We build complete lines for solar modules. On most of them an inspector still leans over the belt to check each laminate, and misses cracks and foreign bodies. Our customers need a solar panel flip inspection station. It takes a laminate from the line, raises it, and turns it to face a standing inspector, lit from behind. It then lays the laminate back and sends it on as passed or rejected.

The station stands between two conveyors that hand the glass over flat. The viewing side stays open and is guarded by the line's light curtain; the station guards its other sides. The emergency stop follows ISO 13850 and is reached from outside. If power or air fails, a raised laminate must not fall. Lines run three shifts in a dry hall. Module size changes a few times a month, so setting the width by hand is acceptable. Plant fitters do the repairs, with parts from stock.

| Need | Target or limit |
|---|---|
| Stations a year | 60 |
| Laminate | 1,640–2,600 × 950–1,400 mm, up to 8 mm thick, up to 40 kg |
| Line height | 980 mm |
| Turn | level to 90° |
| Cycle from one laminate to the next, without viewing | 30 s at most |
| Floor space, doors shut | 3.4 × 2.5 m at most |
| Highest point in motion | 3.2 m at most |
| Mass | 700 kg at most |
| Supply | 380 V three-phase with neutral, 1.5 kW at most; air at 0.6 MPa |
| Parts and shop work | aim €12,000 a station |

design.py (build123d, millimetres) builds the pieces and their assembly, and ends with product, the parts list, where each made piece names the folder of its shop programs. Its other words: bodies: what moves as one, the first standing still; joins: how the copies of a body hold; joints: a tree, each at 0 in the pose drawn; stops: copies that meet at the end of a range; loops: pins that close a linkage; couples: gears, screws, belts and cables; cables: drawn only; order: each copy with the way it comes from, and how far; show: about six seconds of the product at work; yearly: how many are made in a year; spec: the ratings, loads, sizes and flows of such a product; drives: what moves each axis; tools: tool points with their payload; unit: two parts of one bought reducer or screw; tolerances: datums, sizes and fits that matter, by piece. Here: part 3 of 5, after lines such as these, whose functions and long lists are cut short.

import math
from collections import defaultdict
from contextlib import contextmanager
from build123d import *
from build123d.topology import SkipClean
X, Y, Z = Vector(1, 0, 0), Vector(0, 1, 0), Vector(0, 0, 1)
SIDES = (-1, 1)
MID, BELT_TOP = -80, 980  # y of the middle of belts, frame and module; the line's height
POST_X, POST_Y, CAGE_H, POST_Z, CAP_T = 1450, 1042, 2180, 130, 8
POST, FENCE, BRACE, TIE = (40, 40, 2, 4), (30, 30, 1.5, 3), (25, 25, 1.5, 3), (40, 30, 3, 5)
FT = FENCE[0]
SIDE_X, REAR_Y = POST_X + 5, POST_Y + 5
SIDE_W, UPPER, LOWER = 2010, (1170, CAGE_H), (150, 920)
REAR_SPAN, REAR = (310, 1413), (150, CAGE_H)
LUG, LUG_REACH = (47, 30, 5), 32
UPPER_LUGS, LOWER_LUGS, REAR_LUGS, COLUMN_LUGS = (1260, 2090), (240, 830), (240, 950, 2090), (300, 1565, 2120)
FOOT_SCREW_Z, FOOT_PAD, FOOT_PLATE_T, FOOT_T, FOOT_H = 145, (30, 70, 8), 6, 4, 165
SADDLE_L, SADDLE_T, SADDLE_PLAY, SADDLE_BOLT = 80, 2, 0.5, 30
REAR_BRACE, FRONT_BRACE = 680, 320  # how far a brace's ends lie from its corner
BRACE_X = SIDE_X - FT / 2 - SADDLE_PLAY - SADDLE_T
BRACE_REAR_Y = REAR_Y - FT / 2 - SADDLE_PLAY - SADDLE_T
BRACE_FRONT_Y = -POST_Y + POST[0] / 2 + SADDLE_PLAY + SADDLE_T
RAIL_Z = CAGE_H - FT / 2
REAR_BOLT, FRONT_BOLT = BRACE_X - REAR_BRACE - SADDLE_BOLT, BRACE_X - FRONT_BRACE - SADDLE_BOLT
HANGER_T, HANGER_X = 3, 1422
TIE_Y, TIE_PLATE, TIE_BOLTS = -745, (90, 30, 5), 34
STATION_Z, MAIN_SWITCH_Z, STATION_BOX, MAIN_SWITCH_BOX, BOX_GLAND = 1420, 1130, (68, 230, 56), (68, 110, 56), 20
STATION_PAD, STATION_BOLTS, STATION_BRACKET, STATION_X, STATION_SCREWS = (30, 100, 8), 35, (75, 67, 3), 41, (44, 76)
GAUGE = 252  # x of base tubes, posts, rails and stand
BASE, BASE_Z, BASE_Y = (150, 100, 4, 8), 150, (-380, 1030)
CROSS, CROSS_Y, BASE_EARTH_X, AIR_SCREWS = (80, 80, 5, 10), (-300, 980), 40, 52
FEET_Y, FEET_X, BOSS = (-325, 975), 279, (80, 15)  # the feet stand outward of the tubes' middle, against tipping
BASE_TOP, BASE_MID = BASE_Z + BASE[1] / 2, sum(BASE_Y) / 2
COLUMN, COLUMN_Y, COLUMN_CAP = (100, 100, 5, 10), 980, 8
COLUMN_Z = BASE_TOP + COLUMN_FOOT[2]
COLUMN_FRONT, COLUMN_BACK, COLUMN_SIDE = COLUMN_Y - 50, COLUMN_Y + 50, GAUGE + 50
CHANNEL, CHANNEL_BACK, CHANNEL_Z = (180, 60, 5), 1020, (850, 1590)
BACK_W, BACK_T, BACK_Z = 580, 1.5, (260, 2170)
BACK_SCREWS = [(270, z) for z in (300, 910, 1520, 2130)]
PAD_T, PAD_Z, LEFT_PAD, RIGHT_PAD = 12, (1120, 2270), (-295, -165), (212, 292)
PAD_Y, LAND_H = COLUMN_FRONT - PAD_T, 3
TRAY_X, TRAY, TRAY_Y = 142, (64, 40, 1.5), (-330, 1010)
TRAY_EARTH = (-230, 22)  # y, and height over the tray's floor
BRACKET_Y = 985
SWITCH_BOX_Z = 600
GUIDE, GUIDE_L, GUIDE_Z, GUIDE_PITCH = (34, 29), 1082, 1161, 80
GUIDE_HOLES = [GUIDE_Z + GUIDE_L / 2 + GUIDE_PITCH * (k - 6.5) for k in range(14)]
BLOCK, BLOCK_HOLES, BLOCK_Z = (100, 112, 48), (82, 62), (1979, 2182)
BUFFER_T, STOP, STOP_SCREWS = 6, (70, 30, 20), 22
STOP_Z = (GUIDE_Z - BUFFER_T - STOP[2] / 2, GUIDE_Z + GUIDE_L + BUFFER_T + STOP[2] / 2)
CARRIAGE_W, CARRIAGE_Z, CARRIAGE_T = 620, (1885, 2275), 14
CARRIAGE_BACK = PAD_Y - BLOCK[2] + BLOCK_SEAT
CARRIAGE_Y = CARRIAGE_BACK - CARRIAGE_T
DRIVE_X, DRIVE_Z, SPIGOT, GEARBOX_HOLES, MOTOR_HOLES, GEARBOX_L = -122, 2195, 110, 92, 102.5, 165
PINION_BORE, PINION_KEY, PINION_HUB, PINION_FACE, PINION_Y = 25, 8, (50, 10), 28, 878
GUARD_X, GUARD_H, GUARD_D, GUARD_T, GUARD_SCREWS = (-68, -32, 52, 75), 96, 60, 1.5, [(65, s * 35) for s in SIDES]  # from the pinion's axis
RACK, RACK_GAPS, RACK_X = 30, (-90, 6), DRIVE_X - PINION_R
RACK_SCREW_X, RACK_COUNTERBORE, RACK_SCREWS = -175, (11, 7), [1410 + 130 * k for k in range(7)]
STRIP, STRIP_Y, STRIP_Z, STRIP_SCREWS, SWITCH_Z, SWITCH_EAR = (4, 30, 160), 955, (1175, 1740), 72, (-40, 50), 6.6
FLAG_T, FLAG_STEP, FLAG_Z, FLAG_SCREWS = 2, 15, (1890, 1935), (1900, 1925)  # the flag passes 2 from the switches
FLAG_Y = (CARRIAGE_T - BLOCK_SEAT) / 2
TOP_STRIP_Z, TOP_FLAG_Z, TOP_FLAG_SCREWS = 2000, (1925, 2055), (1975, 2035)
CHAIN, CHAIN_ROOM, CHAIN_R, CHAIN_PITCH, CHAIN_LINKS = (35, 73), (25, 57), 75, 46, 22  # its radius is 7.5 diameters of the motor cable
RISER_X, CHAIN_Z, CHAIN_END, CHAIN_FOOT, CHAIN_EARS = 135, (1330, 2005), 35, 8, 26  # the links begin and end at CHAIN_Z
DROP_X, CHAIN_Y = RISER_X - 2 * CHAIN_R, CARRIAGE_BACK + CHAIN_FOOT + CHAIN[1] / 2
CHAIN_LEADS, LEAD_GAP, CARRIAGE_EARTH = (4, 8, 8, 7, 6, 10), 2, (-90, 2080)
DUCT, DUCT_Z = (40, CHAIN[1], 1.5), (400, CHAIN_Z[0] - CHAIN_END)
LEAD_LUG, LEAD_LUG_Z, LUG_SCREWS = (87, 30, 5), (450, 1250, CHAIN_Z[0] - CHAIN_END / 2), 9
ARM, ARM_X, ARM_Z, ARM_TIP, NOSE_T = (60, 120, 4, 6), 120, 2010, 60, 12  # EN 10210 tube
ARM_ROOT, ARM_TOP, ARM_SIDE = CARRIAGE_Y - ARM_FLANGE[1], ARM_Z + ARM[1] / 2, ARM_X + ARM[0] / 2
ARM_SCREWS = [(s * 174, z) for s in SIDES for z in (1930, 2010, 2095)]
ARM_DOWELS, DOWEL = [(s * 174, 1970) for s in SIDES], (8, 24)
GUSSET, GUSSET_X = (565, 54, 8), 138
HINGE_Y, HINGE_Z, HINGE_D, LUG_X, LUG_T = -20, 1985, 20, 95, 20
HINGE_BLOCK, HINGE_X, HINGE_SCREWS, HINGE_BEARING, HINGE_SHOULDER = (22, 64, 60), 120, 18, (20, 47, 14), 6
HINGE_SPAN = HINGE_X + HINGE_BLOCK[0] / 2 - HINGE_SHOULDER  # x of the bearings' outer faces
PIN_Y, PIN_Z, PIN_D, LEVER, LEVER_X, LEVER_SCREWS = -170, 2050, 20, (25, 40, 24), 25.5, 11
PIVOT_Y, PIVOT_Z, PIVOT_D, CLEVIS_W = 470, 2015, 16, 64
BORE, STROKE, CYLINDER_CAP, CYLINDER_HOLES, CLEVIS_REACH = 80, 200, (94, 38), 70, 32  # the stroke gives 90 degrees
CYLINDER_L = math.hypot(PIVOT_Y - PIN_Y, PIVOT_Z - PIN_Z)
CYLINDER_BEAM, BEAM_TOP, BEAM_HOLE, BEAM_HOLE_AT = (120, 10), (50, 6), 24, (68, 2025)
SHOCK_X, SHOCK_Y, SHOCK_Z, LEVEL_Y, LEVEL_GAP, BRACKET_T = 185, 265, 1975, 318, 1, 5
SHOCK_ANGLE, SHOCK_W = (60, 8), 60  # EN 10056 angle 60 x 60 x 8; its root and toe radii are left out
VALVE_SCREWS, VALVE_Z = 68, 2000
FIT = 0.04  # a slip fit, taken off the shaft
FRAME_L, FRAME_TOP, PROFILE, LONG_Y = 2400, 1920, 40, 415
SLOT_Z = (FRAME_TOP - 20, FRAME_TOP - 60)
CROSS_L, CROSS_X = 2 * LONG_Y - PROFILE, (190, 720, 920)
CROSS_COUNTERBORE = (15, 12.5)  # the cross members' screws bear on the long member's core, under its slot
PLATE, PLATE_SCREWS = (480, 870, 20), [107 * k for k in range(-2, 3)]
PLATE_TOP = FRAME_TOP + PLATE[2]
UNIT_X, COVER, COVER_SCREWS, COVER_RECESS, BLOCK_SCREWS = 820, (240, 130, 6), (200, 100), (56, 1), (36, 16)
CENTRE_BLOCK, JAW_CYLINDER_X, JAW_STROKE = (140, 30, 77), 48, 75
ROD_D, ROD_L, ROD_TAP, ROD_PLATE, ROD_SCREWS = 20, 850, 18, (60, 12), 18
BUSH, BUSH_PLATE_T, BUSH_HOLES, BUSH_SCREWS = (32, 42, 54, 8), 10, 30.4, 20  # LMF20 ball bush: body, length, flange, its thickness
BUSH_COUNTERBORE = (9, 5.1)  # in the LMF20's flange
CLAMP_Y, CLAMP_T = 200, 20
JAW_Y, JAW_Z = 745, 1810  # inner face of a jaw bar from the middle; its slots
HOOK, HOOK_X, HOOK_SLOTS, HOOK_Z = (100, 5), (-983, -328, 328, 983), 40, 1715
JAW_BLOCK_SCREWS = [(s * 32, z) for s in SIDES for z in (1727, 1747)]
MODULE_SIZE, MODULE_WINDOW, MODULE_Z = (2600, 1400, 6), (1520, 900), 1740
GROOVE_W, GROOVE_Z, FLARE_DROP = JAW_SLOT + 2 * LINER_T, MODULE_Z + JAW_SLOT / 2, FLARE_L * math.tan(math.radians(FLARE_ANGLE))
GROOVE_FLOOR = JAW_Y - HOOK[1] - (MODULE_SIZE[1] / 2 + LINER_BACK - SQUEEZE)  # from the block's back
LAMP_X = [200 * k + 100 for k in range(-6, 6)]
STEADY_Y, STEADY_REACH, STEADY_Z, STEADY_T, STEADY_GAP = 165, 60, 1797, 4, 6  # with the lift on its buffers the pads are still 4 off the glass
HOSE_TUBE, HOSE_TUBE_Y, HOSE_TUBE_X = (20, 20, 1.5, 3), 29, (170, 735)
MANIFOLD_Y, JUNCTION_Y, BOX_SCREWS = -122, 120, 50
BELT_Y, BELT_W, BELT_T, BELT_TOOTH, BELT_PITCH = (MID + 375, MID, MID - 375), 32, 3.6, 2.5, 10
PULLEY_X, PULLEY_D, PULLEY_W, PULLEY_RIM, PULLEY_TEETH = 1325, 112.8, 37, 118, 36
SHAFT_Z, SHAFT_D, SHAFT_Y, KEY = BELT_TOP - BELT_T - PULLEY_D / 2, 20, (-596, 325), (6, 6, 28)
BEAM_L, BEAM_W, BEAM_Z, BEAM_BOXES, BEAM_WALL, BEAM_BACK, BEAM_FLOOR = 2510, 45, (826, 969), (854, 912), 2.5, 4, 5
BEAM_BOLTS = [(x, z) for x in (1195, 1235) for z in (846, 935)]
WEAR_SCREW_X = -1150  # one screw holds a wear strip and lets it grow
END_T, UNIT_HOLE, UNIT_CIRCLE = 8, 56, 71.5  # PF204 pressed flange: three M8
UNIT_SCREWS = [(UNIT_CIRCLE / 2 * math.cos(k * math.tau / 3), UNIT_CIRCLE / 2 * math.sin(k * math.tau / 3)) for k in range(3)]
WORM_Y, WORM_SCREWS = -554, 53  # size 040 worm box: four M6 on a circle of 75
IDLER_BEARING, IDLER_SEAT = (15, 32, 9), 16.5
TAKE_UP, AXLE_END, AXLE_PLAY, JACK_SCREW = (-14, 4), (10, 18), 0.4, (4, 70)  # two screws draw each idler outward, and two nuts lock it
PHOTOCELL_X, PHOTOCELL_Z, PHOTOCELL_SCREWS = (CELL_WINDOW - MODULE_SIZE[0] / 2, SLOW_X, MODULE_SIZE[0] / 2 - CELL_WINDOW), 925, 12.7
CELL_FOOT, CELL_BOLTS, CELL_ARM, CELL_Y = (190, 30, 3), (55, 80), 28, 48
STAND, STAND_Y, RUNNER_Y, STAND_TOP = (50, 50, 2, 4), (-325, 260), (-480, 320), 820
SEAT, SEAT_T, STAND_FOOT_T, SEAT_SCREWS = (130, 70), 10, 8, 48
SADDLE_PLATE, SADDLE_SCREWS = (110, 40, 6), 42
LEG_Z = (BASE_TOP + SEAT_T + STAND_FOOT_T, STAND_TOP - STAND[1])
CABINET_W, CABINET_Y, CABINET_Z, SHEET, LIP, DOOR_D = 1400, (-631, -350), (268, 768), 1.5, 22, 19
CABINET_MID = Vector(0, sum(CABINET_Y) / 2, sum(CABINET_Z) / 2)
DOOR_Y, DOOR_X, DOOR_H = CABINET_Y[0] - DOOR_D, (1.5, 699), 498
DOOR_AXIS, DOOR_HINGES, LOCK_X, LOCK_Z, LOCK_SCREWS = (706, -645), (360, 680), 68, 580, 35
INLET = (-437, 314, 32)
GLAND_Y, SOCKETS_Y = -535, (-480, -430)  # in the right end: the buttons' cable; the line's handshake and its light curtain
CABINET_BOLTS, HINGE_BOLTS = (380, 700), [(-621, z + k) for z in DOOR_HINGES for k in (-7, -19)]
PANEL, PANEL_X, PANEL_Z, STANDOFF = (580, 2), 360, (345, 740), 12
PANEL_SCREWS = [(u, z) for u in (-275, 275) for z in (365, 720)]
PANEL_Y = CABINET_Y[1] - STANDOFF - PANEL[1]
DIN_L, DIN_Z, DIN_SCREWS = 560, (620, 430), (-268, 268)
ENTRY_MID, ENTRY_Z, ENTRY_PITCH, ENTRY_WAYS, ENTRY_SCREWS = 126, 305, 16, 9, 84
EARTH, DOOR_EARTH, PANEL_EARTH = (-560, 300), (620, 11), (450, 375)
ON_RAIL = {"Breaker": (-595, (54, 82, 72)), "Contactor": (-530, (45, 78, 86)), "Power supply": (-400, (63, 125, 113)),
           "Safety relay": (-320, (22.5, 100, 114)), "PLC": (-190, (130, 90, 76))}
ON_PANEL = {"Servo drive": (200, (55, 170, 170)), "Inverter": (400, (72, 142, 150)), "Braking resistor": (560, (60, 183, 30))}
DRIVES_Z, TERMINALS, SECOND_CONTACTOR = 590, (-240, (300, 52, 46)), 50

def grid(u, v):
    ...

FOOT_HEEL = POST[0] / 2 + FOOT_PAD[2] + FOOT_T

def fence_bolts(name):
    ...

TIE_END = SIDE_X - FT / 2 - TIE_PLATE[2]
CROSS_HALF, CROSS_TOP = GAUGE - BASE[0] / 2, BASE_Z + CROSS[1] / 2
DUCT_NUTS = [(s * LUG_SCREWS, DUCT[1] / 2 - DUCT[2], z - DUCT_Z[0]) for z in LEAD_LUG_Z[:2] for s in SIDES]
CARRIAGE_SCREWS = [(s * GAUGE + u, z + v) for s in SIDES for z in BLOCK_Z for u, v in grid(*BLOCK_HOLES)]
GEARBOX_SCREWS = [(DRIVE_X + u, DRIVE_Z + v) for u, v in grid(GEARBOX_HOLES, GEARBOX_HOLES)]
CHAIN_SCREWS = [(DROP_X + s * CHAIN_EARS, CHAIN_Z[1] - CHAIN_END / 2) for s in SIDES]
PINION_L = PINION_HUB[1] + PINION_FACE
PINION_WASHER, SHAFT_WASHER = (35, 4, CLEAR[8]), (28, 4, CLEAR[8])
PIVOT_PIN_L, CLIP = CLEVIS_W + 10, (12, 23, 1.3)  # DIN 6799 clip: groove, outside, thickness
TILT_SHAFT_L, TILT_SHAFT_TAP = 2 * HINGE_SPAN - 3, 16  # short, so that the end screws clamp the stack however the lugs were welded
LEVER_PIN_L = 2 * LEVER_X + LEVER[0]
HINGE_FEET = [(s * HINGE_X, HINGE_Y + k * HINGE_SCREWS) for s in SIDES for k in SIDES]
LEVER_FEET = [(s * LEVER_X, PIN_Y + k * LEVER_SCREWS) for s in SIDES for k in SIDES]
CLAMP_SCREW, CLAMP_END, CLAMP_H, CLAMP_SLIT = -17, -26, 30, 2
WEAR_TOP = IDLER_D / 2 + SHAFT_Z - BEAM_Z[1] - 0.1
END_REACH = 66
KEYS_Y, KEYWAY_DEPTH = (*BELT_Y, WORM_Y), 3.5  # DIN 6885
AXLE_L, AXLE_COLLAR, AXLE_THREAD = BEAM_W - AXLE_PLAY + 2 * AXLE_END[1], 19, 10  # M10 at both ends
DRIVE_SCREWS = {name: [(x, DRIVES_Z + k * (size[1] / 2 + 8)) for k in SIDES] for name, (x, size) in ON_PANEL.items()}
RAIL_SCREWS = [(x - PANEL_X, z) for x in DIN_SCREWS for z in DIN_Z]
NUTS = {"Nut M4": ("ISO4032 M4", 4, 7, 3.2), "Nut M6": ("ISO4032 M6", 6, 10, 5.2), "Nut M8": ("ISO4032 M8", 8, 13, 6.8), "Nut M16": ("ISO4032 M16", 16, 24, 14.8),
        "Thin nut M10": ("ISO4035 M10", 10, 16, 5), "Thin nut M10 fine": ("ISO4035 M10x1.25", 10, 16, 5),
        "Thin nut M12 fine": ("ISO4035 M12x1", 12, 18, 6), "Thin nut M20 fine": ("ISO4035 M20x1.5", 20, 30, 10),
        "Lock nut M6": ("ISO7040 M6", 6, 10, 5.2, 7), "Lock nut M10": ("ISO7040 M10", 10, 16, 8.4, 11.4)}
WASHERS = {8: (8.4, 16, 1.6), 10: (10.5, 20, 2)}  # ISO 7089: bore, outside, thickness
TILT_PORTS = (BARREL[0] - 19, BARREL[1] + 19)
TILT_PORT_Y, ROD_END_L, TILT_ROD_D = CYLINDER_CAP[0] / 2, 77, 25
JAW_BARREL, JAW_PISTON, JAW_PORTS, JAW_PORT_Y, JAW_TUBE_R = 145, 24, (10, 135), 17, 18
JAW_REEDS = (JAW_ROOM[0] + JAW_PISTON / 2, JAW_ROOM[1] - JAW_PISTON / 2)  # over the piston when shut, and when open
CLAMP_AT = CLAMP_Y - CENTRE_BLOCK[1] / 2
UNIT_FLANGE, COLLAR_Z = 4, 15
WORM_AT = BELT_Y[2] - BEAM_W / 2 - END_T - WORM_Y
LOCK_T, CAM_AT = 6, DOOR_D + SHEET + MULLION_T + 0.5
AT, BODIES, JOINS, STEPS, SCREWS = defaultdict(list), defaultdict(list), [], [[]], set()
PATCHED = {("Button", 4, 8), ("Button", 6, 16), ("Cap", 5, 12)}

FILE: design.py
PLAIN = {("Button", 4, 6), ("Button", 4, 10), ("Cap", 4, 70), ("Button", 5, 8), ("Button", 5, 10), ("Button", 5, 35), ("Button", 6, 45), ("Button", 6, 55), ("Cap", 3, 10), ("Cap", 3, 14), ("Cap", 10, 35)}
HALF_TURN, UPSIDE_DOWN = {-1: Rot(0, 0, 180), 1: Rot(0, 0, 0)}, {-1: Rot(0, 180, 0), 1: Rot(0, 0, 0)}


def at(p, z=Z, x=None):
    return Location(Plane(p, x_dir=x, z_dir=z))


def on(place, *points):
    return [(place * Pos(p)).position for p in points]


def step(names, way, travel):
    """way is a direction, a path of moves outward from its place, or a word for a band that is laid on."""
    how = {"in_place": way} if isinstance(way, str) else {"path": way} if isinstance(way, list) else {"from": tuple(way), "travel": travel}
    STEPS[-1].append({"put": names, **how})
    return names


def copy(piece, where, body):
    AT[piece].append(where)
    BODIES[body].append(f"{piece}-{len(AT[piece])}")
    return BODIES[body][-1]


def place(name):
    piece, number = name.rsplit("-", 1)
    return AT[piece][int(number) - 1]


def put_all(piece, places, way=Z, body="base", travel=200):
    return step([copy(piece, p, body) for p in places], way, travel)


def put(piece, where, way=Z, body="base", travel=200):
    return put_all(piece, [where], way, body, travel)[0]


def put_unit(parts, where, way, travel=200):
    """The parts of one bought unit, each with its body."""
    return step([copy(piece, where, body) for piece, body in parts.items()], way, travel)


def screw_name(head, m, length):
    size = head, m, length
    return f"{head} screw M{m}x{length}" + ("" if size in PLAIN else ", nylon patch" if size in PATCHED else ", thread lock")


def fasten(head, m, length, spots, way, body="base", then=None):
    """then is the way on from a hidden seat to the open."""
    SCREWS.add((head, m, length))
    path = [tuple(way * (length + 50)), tuple(then)] if then else way
    return put_all(screw_name(head, m, length), [at(p, way) for p in spots], path, body, length + 2)


def slot_nuts(m, spots, along, travel, body):
    """spots are a point on the profile's face, and the way that this face looks."""
    return put_all(f"Slot nut M{m}", [at(p, out, along) for p, out in spots], along, body, travel)


def join(kind, these, those):
    these, those = ([n] if isinstance(n, str) else n for n in (these, those))
    JOINS.extend([a, b, kind] for a in these for b in those)


def join_pairs(kind, these, those):
    JOINS.extend([a, b, kind] for a, b in zip(these, those))


@contextmanager
def aside(name, way=Z, travel=200):
    STEPS.append([])
    yield
    steps = STEPS.pop()
    STEPS[-1].append({"group": name, "steps": steps})
    step(["@" + name], way, travel)


def build_column():
    with aside("base and column"):
        tubes = put_all("Base tube", [Pos(s * GAUGE, BASE_MID, BASE_Z) * HALF_TURN[s] for s in SIDES])
        join("weld", tubes, put_all("Base cross tube", [Pos(0, y, BASE_Z) for y in CROSS_Y]))
        for way, y in zip((-Y, Y), BASE_Y):
            join_pairs("weld", tubes, put_all("Base cap", [at((s * GAUGE, y, BASE_Z), way, X) for s in SIDES], way))
        under = BASE_Z - BASE[1] / 2 - BOSS[1]
        for y in FEET_Y:
            join_pairs("weld", tubes, put_all("Foot boss", [Pos(s * FEET_X, y, under) for s in SIDES], -Z))
        for y in STAND_Y:
            join_pairs("weld", tubes, put_all("Stand seat", [Pos(s * GAUGE, y, BASE_TOP) for s in SIDES]))
        feet = put_all("Column foot", [Pos(s * GAUGE, COLUMN_BACK, BASE_TOP) for s in SIDES])
        posts = [put(name, Pos(s * GAUGE, COLUMN_Y, COLUMN_Z)) for s, name in zip(SIDES, ("Left column post", "Right column post"))]
        join_pairs("weld", feet * 2, tubes + posts)
        join("weld", posts, put_all("Column tie", [at((0, CHANNEL_BACK, z), X, Z) for z in CHANNEL_Z], Y))
        join("weld", posts[1], put_all("Lead lug", [Pos(GAUGE - COLUMN[0] / 2, LUG_Y, z) for z in LEAD_LUG_Z], -Y))
        join("weld", posts, put("Column cap", Pos(0, COLUMN_Y, CAGE_H - COLUMN_CAP)))
        join_pairs("weld", posts, [put(name, Pos(s * GAUGE, PAD_Y, PAD_Z[0]), -Y) for s, name in zip(SIDES, ("Left rail pad", "Right rail pad"))])
        for k, (x, y) in enumerate((s * FEET_X, y) for s in SIDES for y in FEET_Y):
            with aside(f"levelling foot {k + 1}", -Z):
                put("Levelling foot", Pos(x, y, 0))
                put("Nut M16", Pos(x, y, under - NUTS["Nut M16"][3]))
    with aside("cable tray", [(0, 0, 60), (0, -1500, 0)]):
        earth_stud(put("Cable tray", Pos(TRAY_X, 0, CROSS_TOP)), TRAY_STUD, -X, TRAY[2])
    fasten("Button", 5, 8, [(TRAY_X, y, CROSS_TOP + TRAY[2]) for y in CROSS_Y[:1]], Z)
    fasten("Button", 5, 8, [(TRAY_X, y, CROSS_TOP + TRAY[2]) for y in CROSS_Y[1:]], Z)
    fasten("Button", 5, 8, [(BASE_EARTH_X, y, CROSS_TOP) for y in CROSS_Y], Z)
    put("Air unit", Pos(AIR_UNIT), Y)
    fasten("Button", 5, 8, [AIR_UNIT + (s * AIR_SCREWS, 3, 0) for s in SIDES], Y)
    with aside("cable duct", -Y):
        duct = put("Cable duct", Pos(RISER_X, CHAIN_Y, DUCT_Z[0]))
        join("press", duct, put_all("Clinch nut M4", [place(duct) * at(p, -Y) for p in DUCT_NUTS], -Y, travel=10))
    put("Chain fixed end", Pos(RISER_X, CHAIN_Y, CHAIN_Z[0]), -Y)
    fasten("Button", 4, 10, [(RISER_X + s * LUG_SCREWS, LUG_Y + LEAD_LUG[2], z) for z in LEAD_LUG_Z for s in SIDES], Y)
    put("Junction box", at((-COLUMN_SIDE, COLUMN_Y, SWITCH_BOX_Z), X, Z), -X)
    fasten("Button", 5, 8, [(-COLUMN_SIDE - 3, COLUMN_Y, SWITCH_BOX_Z + s * BOX_SCREWS) for s in SIDES], -X)
    # The left rail and the rack are pushed against their land; the right rail is drawn parallel by the carriage before it is tightened
    put_all("Lift rail", [Pos(s * GAUGE, PAD_Y, GUIDE_Z) for s in SIDES], -Y)
    fasten("Cap", 8, 25, [(s * GAUGE, PAD_Y - GUIDE[1] + 12, z) for s in SIDES for z in GUIDE_HOLES], -Y)
    put("Rack", Pos(RACK_X, PAD_Y, DRIVE_Z), -Y)
    fasten("Cap", 6, 35, [(RACK_SCREW_X, PAD_Y - RACK + RACK_COUNTERBORE[1], z) for z in RACK_SCREWS], -Y)
    lift_stops("Lower stop", STOP_Z[0], GUIDE_Z - BUFFER_T, -Y)
    fasten("Cap", 6, 40, [(s * GAUGE + k * STOP_SCREWS, PAD_Y - STOP[1], STOP_Z[0]) for s in SIDES for k in SIDES], -Y)
    for s, strips in zip(SIDES, (STRIP_Z, [TOP_STRIP_Z])):
        turn, x = UPSIDE_DOWN[-s], s * SWITCH_X
        switches = [Pos(x, STRIP_Y, z) * turn for z in SWITCHES[s]]
        put_all("Switch strip", [Pos(s * COLUMN_SIDE, STRIP_Y, z) * turn for z in strips], X * s)
        fasten("Button", 5, 10, [(x, STRIP_Y, z + k * STRIP_SCREWS) for z in strips for k in SIDES], X * s)
        put_all("Lift switch", switches, X * s)
        fasten("Cap", 3, 10, [p for switch in switches for p in on(switch, *[(-SWITCH_EAR, k * 5, -9) for k in SIDES])], X * s)


AIR_UNIT = Vector(0, CROSS_Y[1] + CROSS[0] / 2, BASE_Z + 15)
TRAY_STUD = Vector(TRAY_X - TRAY[0] / 2 + TRAY[2], TRAY_EARTH[0], CROSS_TOP + TRAY_EARTH[1])
MOTOR_Y, LUG_Y = CARRIAGE_Y - GEARBOX_L, CHAIN_Y + CHAIN[1] / 2
SWITCH_X, SWITCHES = COLUMN_SIDE + STRIP[0], {-1: [z + k for z in STRIP_Z for k in SWITCH_Z], 1: [TOP_STRIP_Z - k for k in SWITCH_Z]}


def earth_stud(sheet, seat, way, t):
    join("press", sheet, put("Earth stud", at(seat, way), -way, travel=20))
    put("Nut M6", at(Vector(seat) + way * t, way), way, travel=20)


def lift_stops(piece, z, buffer_z, way):
    for s in SIDES:
        with aside(f"{piece.lower()} {(s + 3) // 2}", way):
            stop = put(piece, Pos(s * GAUGE, PAD_Y, z))
            join("glue", stop, put("Buffer", Pos(s * GAUGE, PAD_Y - STOP[1] / 2, buffer_z), Z if buffer_z > z else -Z))


def build_carriage():
    gearbox = at((DRIVE_X, CARRIAGE_Y, DRIVE_Z), Y, -X)
    with aside("carriage", Z, 420):
        plate = put("Carriage plate", Pos(0, CARRIAGE_Y, DRIVE_Z), body="carriage")
        join("press", plate, put_all("Dowel", [at((x, CARRIAGE_Y - DOWEL[1] / 2, z), Y) for x, z in ARM_DOWELS], -Y, "carriage"))
        put_all("Lift block", [Pos(s * GAUGE, PAD_Y, z) for s in SIDES for z in BLOCK_Z], Y, "carriage")
        fasten("Cap", 10, 30, [(x, CARRIAGE_Y, z) for x, z in CARRIAGE_SCREWS], -Y, "carriage")
        join("snap", plate, put("Grommet", at((0, CARRIAGE_Y, DRIVE_Z), Y), -Y, "carriage"))
        put("Chain moving end", Pos(DROP_X, CHAIN_Y, CHAIN_Z[1]), Y, "carriage")
        fasten("Cap", 5, 20, [(x, CARRIAGE_BACK + CHAIN_FOOT, z) for x, z in CHAIN_SCREWS], Y, "carriage")
        fasten("Button", 5, 8, [(CARRIAGE_EARTH[0], CARRIAGE_BACK, CARRIAGE_EARTH[1])], Y, "carriage")
        put("Pinion guard", Pos(DRIVE_X, CARRIAGE_BACK, DRIVE_Z), Y, "carriage")
        fasten("Button", 4, 8, [(DRIVE_X + x, CARRIAGE_BACK + GUARD_T, DRIVE_Z + z) for x, z in GUARD_SCREWS], Y, "carriage")
        for s, piece, heights in zip(SIDES, ("Switch flag", "Top flag"), (FLAG_SCREWS, TOP_FLAG_SCREWS)):
            put(piece, Pos(s * CARRIAGE_W / 2, CARRIAGE_Y + FLAG_Y, heights[0]) * UPSIDE_DOWN[-s], X * s, "carriage")
            fasten("Button", 4, 8, [(s * (CARRIAGE_W / 2 + FLAG_T), CARRIAGE_Y + FLAG_Y, z) for z in heights], X * s, "carriage")
    lift_stops("Upper stop", STOP_Z[1], GUIDE_Z + GUIDE_L, Z)
    fasten("Cap", 6, 25, [(s * GAUGE + k * STOP_SCREWS, COLUMN_FRONT, STOP_Z[1]) for s in SIDES for k in SIDES], Y)
    end = Vector(DRIVE_X, PINION_Y + PINION_L, DRIVE_Z)
    with aside("lift gearbox with pinion", -Y):  # the pinion passes through the gearbox's seat, so the drive is changed from the front
        put_unit({"Lift gearbox": "carriage", "Lift gearbox output": "pinion", "Lift gearbox input": "lift rotor"}, gearbox, -Y)
        put("Pinion", at((DRIVE_X, PINION_Y, DRIVE_Z), Y, -X), Y, "pinion")
        put("Pinion washer", at(end, Y), Y, "pinion")
        fasten("Button", 8, 20, [end + Y * PINION_WASHER[1]], Y, "pinion")
    for s in SIDES:
        fasten("Cap", 8, 25, [(x, CARRIAGE_Y - 14, z) for x, z in GEARBOX_SCREWS if (x - DRIVE_X) * s > 0], -Y, "carriage", X * s * 300)
    put_unit({"Lift motor": "carriage", "Lift motor rotor": "lift rotor"}, gearbox * Pos(0, 0, -GEARBOX_L), -Y)
    fasten("Cap", 8, 30, [(DRIVE_X + u, MOTOR_Y - 14, DRIVE_Z + v) for u, v in grid(MOTOR_HOLES, MOTOR_HOLES)], -Y, "carriage")
    put("Column back", Pos(0, COLUMN_BACK, BACK_Z[0]), Y)
    fasten("Button", 5, 8, [(s * x, COLUMN_BACK + BACK_T, z) for s in SIDES for x, z in BACK_SCREWS], Y)


def build_stand():
    with aside("stand", Z, 300):
        z, middle = STAND_TOP - STAND[1] / 2, sum(RUNNER_Y) / 2
        feet = put_all("Stand foot", [Pos(s * GAUGE, y, BASE_TOP + SEAT_T) for y in STAND_Y for s in SIDES])
        legs = put_all("Stand leg", [Pos(s * GAUGE, y, LEG_Z[0]) for y in STAND_Y for s in SIDES])
        for leg in legs:
            join("weld", leg, put_all("Leg sleeve", [place(leg) * at((0, -STAND[1] / 2, z - LEG_Z[0]), Y) for z in CABINET_BOLTS], -Y, travel=60))
        runners = put_all("Stand runner", [at((s * GAUGE, middle, z), Z, Y) for s in SIDES])
        join_pairs("weld", legs + legs, feet + runners * 2)
        join("weld", runners, put_all("Stand cross tube", [Pos(0, y, z) for y in STAND_Y]))
        for way, y in zip((-Y, Y), RUNNER_Y):
            join_pairs("weld", runners, put_all("Stand cap", [at((s * GAUGE, y, z), way, X) for s in SIDES], way))
        for y in BELT_Y:
            join_pairs("weld", runners, put_all("Beam seat", [Pos(s * GAUGE, y, STAND_TOP) for s in SIDES]))
    fasten("Cap", 8, 16, [(s * GAUGE + k * SEAT_SCREWS, y, LEG_Z[0]) for y in STAND_Y for s in SIDES for k in SIDES], Z)


BEAM_SCREW_X = [s * GAUGE + k * SADDLE_SCREWS for s in SIDES for k in SIDES]


def bearing_plate(n, y, way):
    """The plate on that side of beam n, with its bearing unit outside."""
    face = Vector(-PULLEY_X, y, SHAFT_Z) + way * (BEAM_W / 2 + END_T)
    with aside(f"bearing plate {n}", -Y, 950):
        put("Bearing plate", Pos(face - way * END_T / 2))
        put_unit({"Bearing unit": "base", "Bearing unit ring": "drive shaft"}, at(face, way, X), way)
        fasten("Button", 8, 12, [face + way * UNIT_FLANGE + (u, 0, v) for u, v in UNIT_SCREWS], way)
    fasten("Set", 5, 6, [face + way * COLLAR_Z - X * (SHAFT_D / 2 + 6)], -X, "drive shaft")


def build_idler(n, y):
    hub, body = at((PULLEY_X, y, SHAFT_Z), -Y, X), f"idler {n}"
    rings = {"Idler bearing inner ring": "base", "Idler bearing outer ring": body}
    with aside(body, -Y):
        wheel = put("Idler wheel", hub, body=body)
        first = put_unit(rings, hub * Pos(0, 0, -IDLER_SEAT), Y)
        put("Idler axle", hub * Pos(0, 0, -AXLE_L / 2), -Y)
        second = put_unit(rings, hub * Pos(0, 0, IDLER_SEAT - IDLER_BEARING[2]), -Y)
        join("press", wheel, [first[1], second[1]])
        for way in (Y, -Y):
            put("Idler spacer", at(Vector(PULLEY_X, y, SHAFT_Z) + way * IDLER_SEAT, way), way)


def cell_bolts(x):
    return [Vector(x - math.copysign(reach, x), MID, BEAM_Z[0]) for reach in CELL_BOLTS]

def build_conveyor():
    out = BEAM_W / 2 + END_T
    with aside("conveyor", Z, 300):
        put("Drive shaft", at((-PULLEY_X, SHAFT_Y[0], SHAFT_Z), Y, X), body="drive shaft")
        for n, y in enumerate(BELT_Y, 1):
            last = y == BELT_Y[-1]
            if last:
                bearing_plate(n, y, Y)
            else:
                put("Drive back plate", Pos(-PULLEY_X, y + out - END_T / 2, SHAFT_Z), -Y, travel=950)
            put("Pulley key", at((SHAFT_D / 2 - KEYWAY_DEPTH - PULLEY_X, y, SHAFT_Z), Y, X), X, "drive shaft")
            put("Drive pulley", at((-PULLEY_X, y, SHAFT_Z), Y, X), -Y, "drive shaft", 950)
            fasten("Set", 5, 6, [(-PULLEY_X - SHAFT_D / 2 - 6, y, SHAFT_Z)], -X, "drive shaft")
            with aside(f"belt beam {n}", -Y):
                put("Belt beam", Pos(0, y, SHAFT_Z))
                put("Wear strip", Pos(0, y, BEAM_Z[1]), X, travel=BEAM_L + 10)
                fasten("Countersunk", 4, 25, [(WEAR_SCREW_X, y, BEAM_Z[1] + WEAR_TOP)], Z)
                slot_nuts(8, [((x, y, BEAM_Z[0]), -Z) for x in BEAM_SCREW_X], X, BEAM_L, "base")
                for s in SIDES if y == MID else ():
                    slot_nuts(6, [(p, -Z) for x in PHOTOCELL_X if x * s > 0 for p in cell_bolts(x)], X * s, BEAM_L / 2, "base")
            put("Idler back plate", Pos(PULLEY_X, y + out - END_T / 2, SHAFT_Z) * HALF_TURN[-1])
            build_idler(n, y)
            put("Belt", Pos(0, y, SHAFT_Z), "wound")
            put("Idler plate", Pos(PULLEY_X, y - out + END_T / 2, SHAFT_Z) * HALF_TURN[-1], -Y)
            fasten("Button", 6, 60, [(x, y - out, z) for x, z in BEAM_BOLTS], -Y)
            fasten("Cap", *JACK_SCREW, [(PULLEY_X + END_REACH, y + s * (out - END_T / 2), SHAFT_Z) for s in SIDES], X)
            for way in (Y, -Y):
                seat = Vector(PULLEY_X, y, SHAFT_Z) + way * out
                put("Washer M10", at(seat, way), way, travel=20)
                put("Thin nut M10", at(seat + way * WASHERS[10][2], way), way, travel=20)
            if last:
                put("Pulley key", at((SHAFT_D / 2 - KEYWAY_DEPTH - PULLEY_X, WORM_Y, SHAFT_Z), Y, X), X, "drive shaft", 20)
                with aside("gearmotor", -Y):
                    put("Gearbox plate", Pos(-PULLEY_X, y - (BEAM_W + END_T) / 2, SHAFT_Z))
                    put_unit({"Conveyor gearmotor": "base", "Gearmotor hollow shaft": "drive shaft"}, GEARMOTOR, -Y)
                    fasten("Countersunk", 6, 16, [(u - PULLEY_X, y - BEAM_W / 2, SHAFT_Z + v) for u, v in grid(WORM_SCREWS, WORM_SCREWS)], Y)
            else:
                bearing_plate(n, y, -Y)
            way = Y if last else -Y
            fasten("Button", 6, 60, [Vector(-x, y, z) + way * out for x, z in BEAM_BOLTS], way)
        for n, x in enumerate(PHOTOCELL_X, 1):
            with aside(f"photocell {n}", -Z):
                put("Photocell bracket", Pos(x, MID, BEAM_Z[0]))
                put("Photocell", Pos(x, MID + CELL_Y, PHOTOCELL_Z), Y)
                fasten("Cap", 3, 14, [(x, MID + CELL_Y + 10, PHOTOCELL_Z + k * PHOTOCELL_SCREWS) for k in SIDES], Y)
            fasten("Button", 6, 12, [p - Z * CELL_FOOT[2] for p in cell_bolts(x)], -Z)
    fasten("Cap", 8, 16, [(x, y, STAND_TOP) for x in BEAM_SCREW_X for y in BELT_Y], -Z, then=X * 1800)


GEARMOTOR = at((-PULLEY_X, WORM_Y + WORM_AT, SHAFT_Z), -Y, X)


def door_stud(s):
    return Vector(s * DOOR_EARTH[0], DOOR_Y + DOOR_EARTH[1], CABINET_MID.Z - DOOR_H / 2)


def mounting_plate_with_nuts(piece, s, screws):
    plate = put(piece, Pos(s * PANEL_X, PANEL_Y, CABINET_MID.Z))
    join("press", plate, put_all("Clinch nut M4", [at((x, PANEL_Y + PANEL[1], z), Y) for x, z in screws], Y, travel=10))
    earth_stud(plate, (s * PANEL_EARTH[0], PANEL_Y + PANEL[1], PANEL_EARTH[1]), -Y, PANEL[1])


def build_door(s, side):
    body, lock = f"{side.lower()} door", Pos(s * LOCK_X, DOOR_Y, LOCK_Z) * Rot(0, 90 - s * 90, 0)
    with aside(body, [(s * 20, 0, 0), (0, -300, 0)]):
        leaf = put(f"{side} door", Pos(0, DOOR_Y, CABINET_MID.Z), body=body)
        join("weld", leaf, put_all(f"{side} hinge socket", [Pos(s * DOOR_AXIS[0], DOOR_AXIS[1], z) for z in DOOR_HINGES], X * s, body))
        join("press", leaf, put("Door earth stud", Pos(door_stud(s)), -Z, body, 20))
        put("Nut M4", Pos(door_stud(s) + Z * SHEET), Z, body, 20)
        put_unit({"Door lock": body, "Lock spindle": f"{side.lower()} lock"}, lock, -Y)
        fasten("Button", 4, 6, [(s * LOCK_X, DOOR_Y + SHEET, LOCK_Z + k * LOCK_SCREWS) for k in SIDES], Y, body)
        put("Lock cam", lock, Y, f"{side.lower()} lock")
        put("Lock washer", at((s * LOCK_X, DOOR_Y + CAM_AT + 3, LOCK_Z), Y), Y, f"{side.lower()} lock")
        fasten("Button", 4, 8, [(s * LOCK_X, DOOR_Y + CAM_AT + 4, LOCK_Z)], Y, f"{side.lower()} lock")
    put_all(f"{side} hinge pin", [Pos(s * DOOR_AXIS[0], DOOR_AXIS[1], z) for z in DOOR_HINGES], -Z, travel=30)
    fasten("Button", 4, 8, [(s * (CABINET_W / 2 + 3), y, z) for y, z in HINGE_BOLTS], X * s)


def build_cabinet():
    back, inside, half = CABINET_Y[1], CABINET_Y[1] - SHEET, CABINET_W / 2
    bolts = [(s * GAUGE, z) for s in SIDES for z in CABINET_BOLTS]
    with aside("cabinet", -Y, 400):
        shell = put("Cabinet shell", Pos(CABINET_MID))
        join("weld", shell, put("Cabinet mullion", Pos(0, CABINET_Y[0] + SHEET, CABINET_MID.Z), X, travel=half + 50))
        ends = [put(f"{side} cabinet end", at(CABINET_MID + X * s * (half - SHEET), X * s, Y * s), X * s) for s, side in zip(SIDES, ("Left", "Right"))]
        join("weld", shell, ends)
        for s, end in zip(SIDES, ends):
            join("press", end, put_all("Clinch nut M4", [at((s * (half - SHEET), y, z), X * -s) for y, z in HINGE_BOLTS], X * -s, travel=10))
        join("press", shell, put_all("Standoff", [at((s * PANEL_X + u, back, z), -Y) for s in SIDES for u, z in PANEL_SCREWS], Y, travel=20))
        earth_stud(shell, (EARTH[0], back, EARTH[1]), -Y, SHEET)
        put("Cable entry", Pos(ENTRY_MID, back, ENTRY_Z), Y)
        fasten("Button", 5, 8, [(ENTRY_MID + s * ENTRY_SCREWS, inside, ENTRY_Z) for s in SIDES], -Y)
        put("Mains inlet", at((-half, *INLET[:2]), -X), -X)
        put("Inlet nut", at((SHEET - half, *INLET[:2]), X), X, travel=40)
        put("Gland", at((half, GLAND_Y, ENTRY_Z), X), X)
        put("Gland nut", at((half - SHEET, GLAND_Y, ENTRY_Z), -X), -X, travel=20)
        put_all("Line socket", [at((half, y, ENTRY_Z), X) for y in SOCKETS_Y], X)
        put_all("Socket nut", [at((half - SHEET, y, ENTRY_Z), -X) for y in SOCKETS_Y], [(-80, 0, 0), (0, 0, 100), (0, -400, 0)])
    fasten("Button", 8, 60, [(x, inside, z) for x, z in bolts], -Y)
    put_all("Nut M8", [at((x, back + STAND[1], z), Y) for x, z in bolts], Y, travel=20)
    with aside("control plate", -Y, 400):
        mounting_plate_with_nuts("Control plate", -1, RAIL_SCREWS)
        rails = put_all("Top hat rail", [Pos(-PANEL_X, PANEL_Y, z) for z in DIN_Z], -Y)
        fasten("Button", 4, 6, [(x, PANEL_Y - 1, z) for x, z in RAIL_SCREWS], -Y)
        for name, (x, _) in ON_RAIL.items():
            for further in (0, SECOND_CONTACTOR) if name == "Contactor" else [0]:
                join("clamp", rails[0], put(name, Pos(x + further, PANEL_Y, DIN_Z[0]), X, travel=DIN_L))
        join("clamp", rails[1], put("Terminal row", Pos(TERMINALS[0], PANEL_Y, DIN_Z[1]), X, travel=DIN_L))
    with aside("drives plate", -Y, 400):
        mounting_plate_with_nuts("Drives plate", 1, sum(DRIVE_SCREWS.values(), []))
        for name, (x, _) in ON_PANEL.items():
            put(name, Pos(x, PANEL_Y, DRIVES_Z), -Y)
            fasten("Button", 4, 8, [(x, PANEL_Y - 4, z) for x, z in DRIVE_SCREWS[name]], -Y)
    fasten("Button", 6, 12, [(s * PANEL_X + u, PANEL_Y, z) for s in SIDES for u, z in PANEL_SCREWS], -Y)
    build_door(-1, "Left")
    build_door(1, "Right")


CYLINDER_WAY = Vector(0, PIN_Y - PIVOT_Y, PIN_Z - PIVOT_Z).normalized()
CYLINDER, BEAM_Y = at((0, PIVOT_Y, PIVOT_Z), CYLINDER_WAY, X), PIVOT_Y + CLEVIS_REACH


def build_arm():
    c = "carriage"
    with aside("arm", -Y, 500):
        flange = put("Arm flange", Pos(0, ARM_ROOT, ARM_Z), body=c)
        tubes = put_all("Arm tube", [Pos(s * ARM_X, 0, ARM_Z) for s in SIDES], -Y, c)
        beam = put("Cylinder beam", Pos(0, BEAM_Y, PIVOT_Z), Z, c)
        join("weld", tubes, [flange, beam])
        join("weld", tubes + [beam], put("Beam top", Pos(0, BEAM_Y + CYLINDER_BEAM[1], ARM_TOP), Z, c))
        nose = put("Arm nose", Pos(0, ARM_TIP, ARM_Z), -Y, c)
        lugs = put_all("Hinge lug", [Pos(s * LUG_X, HINGE_Y, HINGE_Z) for s in SIDES], -Y, c)
        join("weld", nose, tubes + lugs)
        join("weld", lugs, put("Hinge tube", at((0, HINGE_Y, HINGE_Z), X), -Y, c))
        join_pairs("weld", tubes, put_all("Shock bracket", [Pos(s * ARM_SIDE, SHOCK_Y, SHOCK_Z) * HALF_TURN[s] for s in SIDES], Z, c))
        join("weld", tubes[0], put("Level bracket", Pos(-ARM_SIDE, LEVEL_Y, SHOCK_Z) * HALF_TURN[-1], Z, c))
        gussets = put_all("Arm gusset", [Pos(s * GUSSET_X, ARM_ROOT, ARM_TOP) for s in SIDES], Z, c)
        join_pairs("weld", gussets * 2, tubes + [flange] * 2)
        join("snap", beam, put("Beam grommet", at((BEAM_HOLE_AT[0], BEAM_Y, BEAM_HOLE_AT[1]), Y), -Y, c, 30))
        put("Valve island", Pos(0, ARM_ROOT, VALVE_Z), Z, c)
        fasten("Cap", 5, 16, [(s * VALVE_SCREWS, ARM_ROOT - 7, VALVE_Z) for s in SIDES], -Y, c)
        with aside("tilt cylinder", [(0, -5, 0), (0, 0, 200)]):
            put_unit({"Tilt cylinder": "cylinder", "Tilt cylinder barrel": "cylinder", "Tilt piston rod": "piston"}, CYLINDER, Z)
            put_all("Tilt throttle", [CYLINDER * at((0, TILT_PORT_Y, z), Y) for z in TILT_PORTS], X.cross(-CYLINDER_WAY), "cylinder", 20)
            put("Thin nut M20 fine", CYLINDER * Pos(0, 0, CYLINDER_L - ROD_END_L - 10), CYLINDER_WAY, "piston")
            put("Rod end", CYLINDER * Pos(0, 0, CYLINDER_L), CYLINDER_WAY, "piston")
            put("Clevis", Pos(0, PIVOT_Y, PIVOT_Z), Y, c)
            put("Pivot pin", at((-PIVOT_PIN_L / 2, PIVOT_Y, PIVOT_Z), X), X, c)
            put_all("Clip", [at((s * (CLEVIS_W / 2 + 0.25), PIVOT_Y, PIVOT_Z), X * s, -Z) for s in SIDES], Z, c, 30)
        fasten("Cap", 10, 35, [(u, BEAM_Y + CYLINDER_BEAM[1], PIVOT_Z + v) for u, v in grid(CYLINDER_HOLES, CYLINDER_HOLES)], Y, c)
        for up in SIDES:
            seats = [(s * CYLINDER_HOLES / 2, BEAM_Y - 12, PIVOT_Z + up * CYLINDER_HOLES / 2) for s in SIDES]
            put_all("Lock nut M10", [at(p, -Y, X) for p in seats], [(0, -15, 0), (0, 0, up * 100)], c)
        absorbers = [(s, SHOCK_Y, "Shock absorber", 0, "Thin nut M20 fine", SHOCK_ANGLE[1]) for s in SIDES]
        for s, y, piece, tip, nuts, t in absorbers + [(-1, LEVEL_Y, "Level sensor", LEVEL_GAP, "Thin nut M12 fine", BRACKET_T)]:
            put(piece, Pos(s * SHOCK_X, y, PLATE_TOP + tip), Z, c)
            put(nuts, at((s * SHOCK_X, y, SHOCK_Z + t), Z, Y), Z, c)
            put(nuts, at((s * SHOCK_X, y, SHOCK_Z), -Z, Y), -Z, c)
    for s in SIDES:
        fasten("Cap", 10, 30, [(x, ARM_ROOT, z) for x, z in ARM_SCREWS if x * s > 0], -Y, c)


JAWS = {1: ("rear jaw", SLOT_Z[0]), -1: ("front jaw", SLOT_Z[1])}  # by side: its body, and the height of its rods


def jaw_cylinder(s, side):
    """In unit s the rear jaw's cylinder lies inboard, ports down, and the front one's outboard, ports up."""
    return at((s * (UNIT_X - side * JAW_CYLINDER_X), MID + side * CENTRE_BLOCK[1] / 2, JAWS[side][1]), Y * side, X)


def build_clamp_unit(s):
    x, f = s * UNIT_X, "frame"
    with aside(f"clamp unit {(s + 3) // 2}"):
        centre = put("Centre block", Pos(x, MID, FRAME_TOP) * HALF_TURN[-s], body=f)
        join("press", centre, put_all("Bronze bush", [at((x, MID + s * CENTRE_BLOCK[1] / 2, z), Y * -s) for z in SLOT_Z], Y * s, f))
        for side, (jaw, z) in JAWS.items():
            cylinder, inward = jaw_cylinder(s, side), X * s * side  # a shim that clocks its ports is left out
            reeds = [copy("Jaw reed", cylinder * at(inward * JAW_TUBE_R + Z * along, inward, Z), f) for along in JAW_REEDS]
            step([copy("Jaw cylinder", cylinder, f), copy("Jaw piston rod", cylinder, jaw), *reeds], Y * side, 200)
            put_all("Jaw throttle", [cylinder * at((0, JAW_PORT_Y, along), Y) for along in JAW_PORTS], Z * -side, f, 20)
            put("Thin nut M10 fine", cylinder * Pos(0, 0, CLAMP_AT - 5), Y * side, jaw)
            put("Rod clamp", Pos(x, MID + side * (CLAMP_Y + CLAMP_T / 2), z) * HALF_TURN[-s * side] * Pos(0, -CLAMP_T / 2, 0), Y * side, jaw)
        put("Cover plate", Pos(x, MID, FRAME_TOP), body=f)
        fasten("Countersunk", 5, 16, [(x + u, MID + v, FRAME_TOP + COVER[2] - COVER_RECESS[1]) for u, v in grid(*BLOCK_SCREWS)], Z, f)
    fasten("Countersunk", 6, 16, [(x + u, MID + v, FRAME_TOP + COVER[2]) for u, v in grid(*COVER_SCREWS)], Z, f)
    for side, (jaw, z) in JAWS.items():
        way, face = Y * side, Vector(x, MID + side * (LONG_Y + PROFILE / 2), z)
        seat = face + way * BUSH_PLATE_T
        with aside(f"{jaw} bush {(s + 3) // 2}", way):
            put("Bush plate", at(face, Z * side, X), body=f)
            put("Ball bush", at(seat, way, X), way, f)
            fasten("Cap", 5, 12, [seat + way * (BUSH[3] - BUSH_COUNTERBORE[1]) + (u, 0, v) for u, v in grid(BUSH_HOLES, BUSH_HOLES)], way, f)
        fasten("Button", 6, 20, [seat + (k * BUSH_SCREWS, 0, -side * PROFILE) for k in SIDES], way, f)
        rod = put("Guide rod", at((x, MID + side * (JAW_Y - ROD_PLATE[1]), z), -way), way, jaw, ROD_L + 10)
        fasten("Cap", 6, 30, [(x - s * side * CLAMP_SCREW, MID + side * (CLAMP_Y + CLAMP_T / 2), z + CLAMP_H / 2)], Z, jaw)
        join("clamp", rod, f"Rod clamp-{len(AT['Guide rod'])}")


def build_jaw(side):
    (jaw, z), way = JAWS[side], Y * side
    face = Vector(0, MID + side * JAW_Y, JAW_Z)
    hook_screws, plate_screws = [x + k * HOOK_SLOTS for x in HOOK_X for k in SIDES], [s * UNIT_X + k * ROD_SCREWS for s in SIDES for k in SIDES]
    with aside(jaw, way):
        put("Jaw bar", Pos(face + way * PROFILE / 2), body=jaw)
        slot_nuts(6, [(face + X * x, -way) for x in hook_screws + plate_screws], X, FRAME_L, jaw)
        put_all("Rear rod plate" if side > 0 else "Front rod plate", [Pos(face + X * s * UNIT_X) * HALF_TURN[side] for s in SIDES], -way, jaw)
        fasten("Button", 6, 20, [face + X * x - way * ROD_PLATE[1] for x in plate_screws], -way, jaw)
        put_all("Hook plate", [Pos(face + X * x) * HALF_TURN[side] for x in HOOK_X], -way, jaw)
        fasten("Button", 6, 16, [face + X * x - way * HOOK[1] for x in hook_screws], -way, jaw)
        backs = [Pos(face + (x, -side * HOOK[1], GROOVE_Z - JAW_Z)) * HALF_TURN[side] for x in HOOK_X]
        blocks = put_all("Jaw block", backs, -way, jaw)
        fasten("Button", 5, 16, [(x + u, face.Y, v) for x in HOOK_X for u, v in JAW_BLOCK_SCREWS], way, jaw)
        join_pairs("glue", blocks, put_all("Jaw liner", [b * Pos(0, -GROOVE_FLOOR, 0) for b in backs], -way, jaw))
    fasten("Cap", 8, 25, [(s * UNIT_X, face.Y, z) for s in SIDES], way, jaw)


STEADIES = [(s, x + PROFILE / 2, MID + k * STEADY_Y) for s in SIDES for x in (CROSS_X[0], CROSS_X[2]) for k in SIDES]
UNDER_CROSS, UNDER_LONG = FRAME_TOP - PROFILE, FRAME_TOP - 2 * PROFILE


def long_member_with_screws(side, piece):
    y, f = MID + side * LONG_Y, "frame"
    put(piece, Pos(0, y, UNDER_CROSS), Y * side, f)
    slot_nuts(8, [((x, y, FRAME_TOP), Z) for x in PLATE_SCREWS], X, FRAME_L, f)
    slot_nuts(6, [((x, y, UNDER_LONG), -Z) for x in LAMP_X] + [
        ((s * UNIT_X + k * BUSH_SCREWS, y + side * PROFILE / 2, JAWS[-side][1]), Y * side) for s in SIDES for k in SIDES], X, FRAME_L, f)


def build_hinge():
    """The shaft carries each piece as it goes on; the blocks are then turned feet down, wherever the stack puts them."""
    put("Tilt shaft", at((-TILT_SHAFT_L / 2, HINGE_Y, HINGE_Z), X), X, "carriage", 300)
    for s in SIDES:
        end, way = Vector(s * HINGE_SPAN, HINGE_Y, HINGE_Z), X * s
        put("Tilt spacer", at((s * (LUG_X + LUG_T / 2), HINGE_Y, HINGE_Z), way), way, "carriage")
        with aside(f"hinge block {(s + 3) // 2}", way):
            housing = put("Hinge block", Pos(s * HINGE_X, HINGE_Y, HINGE_Z) * HALF_TURN[s], body="frame")
            rings = put_unit({"Tilt bearing inner ring": "carriage", "Tilt bearing outer ring": "frame"}, at(end, -way), -way)
            join("press", housing, rings[1])
        put("Shaft washer", at(end, way), way, "carriage")
        fasten("Button", 8, 16, [end + way * SHAFT_WASHER[1]], way, "carriage")


def fit_lamps(places, then=None):
    put_all("Lamp", [Pos(x, MID, UNDER_LONG) for x in places], -Z, "frame")
    fasten("Button", 6, 16, [(x, MID + s * LONG_Y, UNDER_LONG - 6) for x in places for s in SIDES], -Z, "frame", then)


def build_frame():
    f, crosses = "frame", [s * x for s in SIDES for x in CROSS_X]
    with aside("clamping frame", [(0, 0, -200), (0, -2000, 0)]):
        long_member_with_screws(1, "Rear long member")
        put_all("Cross member", [at((x, MID, SLOT_Z[0]), Z, Y) for x in crosses], -Y, f)
        slot_nuts(6, [((s * UNIT_X + u, MID + v, FRAME_TOP), Z) for s in SIDES for u, v in grid(*COVER_SCREWS)]
                  + [((s * x, y, SLOT_Z[0]), X * s) for s, x, y in STEADIES]
                  + [((s * x, MID + k * HOSE_TUBE_Y, UNDER_CROSS), -Z) for s in SIDES for x in CROSS_X[:2] for k in SIDES], -Y, CROSS_L, f)
        long_member_with_screws(-1, "Front long member")
        for side in SIDES:
            fasten("Button", 8, 45, [(x, MID + side * (LONG_Y + PROFILE / 2 - CROSS_COUNTERBORE[1]), SLOT_Z[0]) for x in crosses], Y * side, f)
        with aside("centre plate"):
            put("Centre plate", Pos(0, MID, FRAME_TOP), body=f)
            put_all("Lever post", [Pos(s * LEVER_X, PIN_Y, PIN_Z) for s in SIDES], Z, f)
            fasten("Cap", 8, 35, [(x, y, FRAME_TOP) for x, y in LEVER_FEET], -Z, f)
            put("Air manifold", Pos(0, MANIFOLD_Y, FRAME_TOP), -Z, f)
            put("Junction box", Pos(0, JUNCTION_Y, FRAME_TOP), -Z, f)
            fasten("Cap", 5, 12, [(s * BOX_SCREWS, y, FRAME_TOP - 3) for s in SIDES for y in (MANIFOLD_Y, JUNCTION_Y)], -Z, f)
        fasten("Countersunk", 8, 30, [(x, MID + s * LONG_Y, PLATE_TOP) for x in PLATE_SCREWS for s in SIDES], Z, f)
        for s in SIDES:
            build_clamp_unit(s)
        for side in SIDES:
            build_jaw(side)
        put_all("Hose tube", [Pos(0, MID + k * HOSE_TUBE_Y, UNDER_CROSS - HOSE_TUBE[1] / 2) * HALF_TURN[s] for s in SIDES for k in SIDES], -Z, f)
        fasten("Button", 6, 10, [(s * x, MID + k * HOSE_TUBE_Y, UNDER_CROSS - HOSE_TUBE[2]) for s in SIDES for x in CROSS_X[:2] for k in SIDES], -Z, f)
        fit_lamps([x for x in LAMP_X if abs(x) > HINGE_X])
        put_all("Steady bracket", [Pos(s * x, y, SLOT_Z[0]) * HALF_TURN[s] for s, x, y in STEADIES], -Z, f)
        for s in SIDES:
            fasten("Button", 6, 12, [(s * (x + STEADY_T), y, SLOT_Z[0]) for k, x, y in STEADIES if k == s], X * s, f, Z * 200)
        stems = [Vector(s * (x + STEADY_REACH), y, 0) for s, x, y in STEADIES]
        put_all("Thin nut M10", [at(p + Z * STEADY_Z, -Z, Y) for p in stems], -Z, f)
        put_all("Steady pad", [Pos(p + Z * (MODULE_Z + MODULE_SIZE[2] + STEADY_GAP)) for p in stems], -Z, f)
        put_all("Thin nut M10", [at(p + Z * (STEADY_Z + STEADY_T), Z, Y) for p in stems], Z, f)
    put_all("Washer M8", [at((x, y, FRAME_TOP), -Z) for x, y in HINGE_FEET], -Z, f)
    fasten("Cap", 8, 35, [(x, y, FRAME_TOP - WASHERS[8][2]) for x, y in HINGE_FEET], -Z, f, (0, -1500, -600))
    fit_lamps([x for x in LAMP_X if abs(x) < HINGE_X], Y * -1500)
    put("Lever pin", at((-LEVER_PIN_L / 2, PIN_Y, PIN_Z), X), X, f)
    fasten("Set", 6, 12, [(s * LEVER_X, PIN_Y, PIN_Z + (PIN_D - FIT) / 2 + 12) for s in SIDES], Z, f)
    put("Setting dummy", Pos(0, MID, MODULE_Z), X, "module", MODULE_SIZE[0])


def build_post(sx, sy):
    name, corner = f"post {len(AT['Post']) + 1}", Pos(sx * POST_X, sy * POST_Y, 0) * Rot(0, 0, {(-1, -1): 0, (1, -1): 90, (1, 1): 180, (-1, 1): 270}[sx, sy])
    with aside(name, X * sx):
        post = put("Post", corner * Pos(0, 0, POST_Z))
        join("weld", post, put("Post cap" if sy > 0 else "Tapped cap", corner * Pos(0, 0, CAGE_H - CAP_T)))
        join("weld", post, put_all("Fence lug", [at((sx * (SIDE_X - FT / 2), sy * (SIDE_W - FT) / 2, z), X * -sx, Y * -sy) for z in UPPER_LUGS + LOWER_LUGS], Y * -sy))
        if sy > 0:
            join("weld", post, put_all("Fence lug", [at((sx * (REAR_SPAN[1] - FT / 2), REAR_Y - FT / 2, z), -Y, X * -sx) for z in REAR_LUGS], X * -sx))
        if sx > 0 > sy:
            join("weld", post, put_all("Station pad", [at((POST_X + POST[0] / 2, -POST_Y, z), X, Y) for z in (STATION_Z, MAIN_SWITCH_Z)], X))
        faces = [(Vector(sx * POST_X, sy * POST_Y, FOOT_SCREW_Z), way) for way in (X * sx, Y * sy)]
        for p, way in faces:
            join("weld", post, put("Foot pad", at(p + way * POST[0] / 2, way, Z.cross(way)), way))
        with aside(name + " foot", -Z):
            join("weld", put("Foot plate", corner), put("Foot upright", corner))
        for p, way in faces:
            put("Washer M8", at(p + way * FOOT_HEEL, way), way, travel=20)
            fasten("Button", 8, 16, [p + way * (FOOT_HEEL + WASHERS[8][2])], way)


def build_fence(name, plane, w, h, out, top, bottom, stiles, mesh_name, mullion=None):
    middle, n = Location(plane), plane.z_dir
    with aside(name, out):
        low = put(bottom, middle * at((0, (FT - h) / 2, 0), -Z, X), n)
        sides = [put(piece, middle * at((s * (w - FT) / 2, 0, 0), Z * -s, Y), n) for s, piece in zip(SIDES, stiles)]
        rails = [low, put(top, middle * Pos(0, (h - FT) / 2, 0), n)]
        join("weld", rails, sides)
        for piece, member in zip((bottom, top, *stiles), rails + sides):
            if fence_bolts(piece):
                join("weld", member, put_all("Side fence sleeve" if mullion else "Fence sleeve", [place(member) * Pos(p) for p in fence_bolts(piece)], n))
        if mullion:
            join("weld", rails, put(mullion, middle * at((0, 0, 0), Z, Y), n))
        sheets = put_all(mesh_name, [middle * Pos(u, 0, 0) for u in ([s * (w - FT) / 4 for s in SIDES] if mullion else [0])], n)
        join("weld", sheets, rails)


def build_side(sx):
    side = "left" if sx < 0 else "right"
    for sy in SIDES:
        build_post(sx, sy)
    for zs, lugs, level, top, bottom in ((LOWER, LOWER_LUGS, "Lower", "Side rail", "Side bottom rail"), (UPPER, UPPER_LUGS, "Upper", "Side top rail", "Side rail")):
        build_fence(f"{level.lower()} {side} fence", Plane((sx * SIDE_X, 0, sum(zs) / 2), x_dir=Y, z_dir=X), SIDE_W, zs[1] - zs[0], X * sx,
                    top, bottom, [f"{level} stile"] * 2, f"{level} mesh", f"{level} mullion")
        fasten("Button", 5, 35, [(sx * (SIDE_X + FT / 2), sy * (SIDE_W - FT) / 2, z) for sy in SIDES for z in lugs], X * sx)
    put_all("Column bracket", [Pos(sx * COLUMN_SIDE, REAR_Y - FT / 2, z) * Rot(0, 90 - sx * 90, 0) for z in COLUMN_LUGS], X * sx)
    fasten("Button", 5, 10, [(sx * (COLUMN_SIDE + LUG[2]), BRACKET_Y, z) for z in COLUMN_LUGS], X * sx, then=Y * 200)
    build_fence(f"rear {side} fence", Plane((sx * sum(REAR_SPAN) / 2, REAR_Y, sum(REAR) / 2), x_dir=X * sx, z_dir=Y * -sx), REAR_SPAN[1] - REAR_SPAN[0], REAR[1] - REAR[0], Y,
                "Rear top rail", "Rear bottom rail", ["Rear inner stile", "Rear outer stile"], "Rear mesh")
    fasten("Button", 5, 35, [(sx * x, REAR_Y + FT / 2, z) for x, zs in ((REAR_SPAN[0] + FT / 2, COLUMN_LUGS), (REAR_SPAN[1] - FT / 2, REAR_LUGS)) for z in zs], Y)


def build_brace(sx, sy):
    rear = sy > 0
    reach, end_y, rail_y, rail = (REAR_BRACE, BRACE_REAR_Y, REAR_Y, FT) if rear else (FRONT_BRACE, BRACE_FRONT_Y, -POST_Y, POST[0])
    seats = [("Saddle", Vector(sx * SIDE_X, end_y - sy * reach, CAGE_H), Y * -sy, X * sx, FT, 45),
             ("Saddle" if rear else "Wide saddle", Vector(sx * (BRACE_X - reach), rail_y, CAGE_H), X * -sx, Y * sy, rail, 45 if rear else 55)]
    with aside(f"brace {len(AT['Rear brace']) + len(AT['Front brace']) + 1}"):
        bar = put("Rear brace" if rear else "Front brace", at((sx * (BRACE_X - reach / 2), end_y - sy * reach / 2, RAIL_Z), Z, Vector(-sx, -sy, 0).cross(Z)))
        join("weld", bar, [put(piece, at(p, Z, along)) for piece, p, along, *_ in seats])
    for piece, p, along, out, w, length in seats:
        middle, half = p + along * SADDLE_BOLT - Z * FT / 2, w / 2 + SADDLE_PLAY + SADDLE_T
        fasten("Button", 6, length, [middle + out * half], out)
        put("Lock nut M6", at(middle - out * half, -out), -out, travel=15)


def build_cage():
    tie_z, bar_z = LOWER[0] + FT / 2, CAGE_H - POST[1] / 2
    build_side(-1)
    with aside("tie bar", X):
        bar = put("Tie bar", Pos(0, TIE_Y, tie_z))
        join("weld", bar, [put("Tie plate", Pos(s * TIE_END, TIE_Y, tie_z) * HALF_TURN[s], X * s) for s in SIDES])
    build_side(1)
    for s in SIDES:
        fasten("Button", 5, 35, [(s * (SIDE_X + FT / 2), TIE_Y + k * TIE_BOLTS, tie_z) for k in SIDES], X * s)
    with aside("front bar"):
        bar = put("Front bar", Pos(0, -POST_Y, bar_z))
        join("weld", bar, [put("Tapped cap", at((s * (HANGER_X - CAP_T), -POST_Y, bar_z), X * s, Y), X * s) for s in SIDES])
        join("weld", bar, put_all("Bar sleeve", [at((s * FRONT_BOLT, -POST_Y - POST[0] / 2, RAIL_Z), Y) for s in SIDES], -Y))
        for s in SIDES:
            put("Bar hanger", Pos(s * POST_X, -POST_Y, CAGE_H) * HALF_TURN[s], X * s)
            fasten("Button", 8, 12, [(s * (HANGER_X + HANGER_T), -POST_Y, bar_z)], X * s)
    fasten("Button", 8, 12, [(s * POST_X, -POST_Y, CAGE_H + HANGER_T) for s in SIDES], Z)
    for sx in SIDES:
        for sy in SIDES:
            build_brace(sx, sy)


STATION_FACE = POST_X + POST[0] / 2 + STATION_PAD[2]


def box_place(z):
    return at((STATION_FACE + STATION_X, STATION_BRACKET[1] - STATION_BRACKET[2] - POST_Y, z), -Y, X)
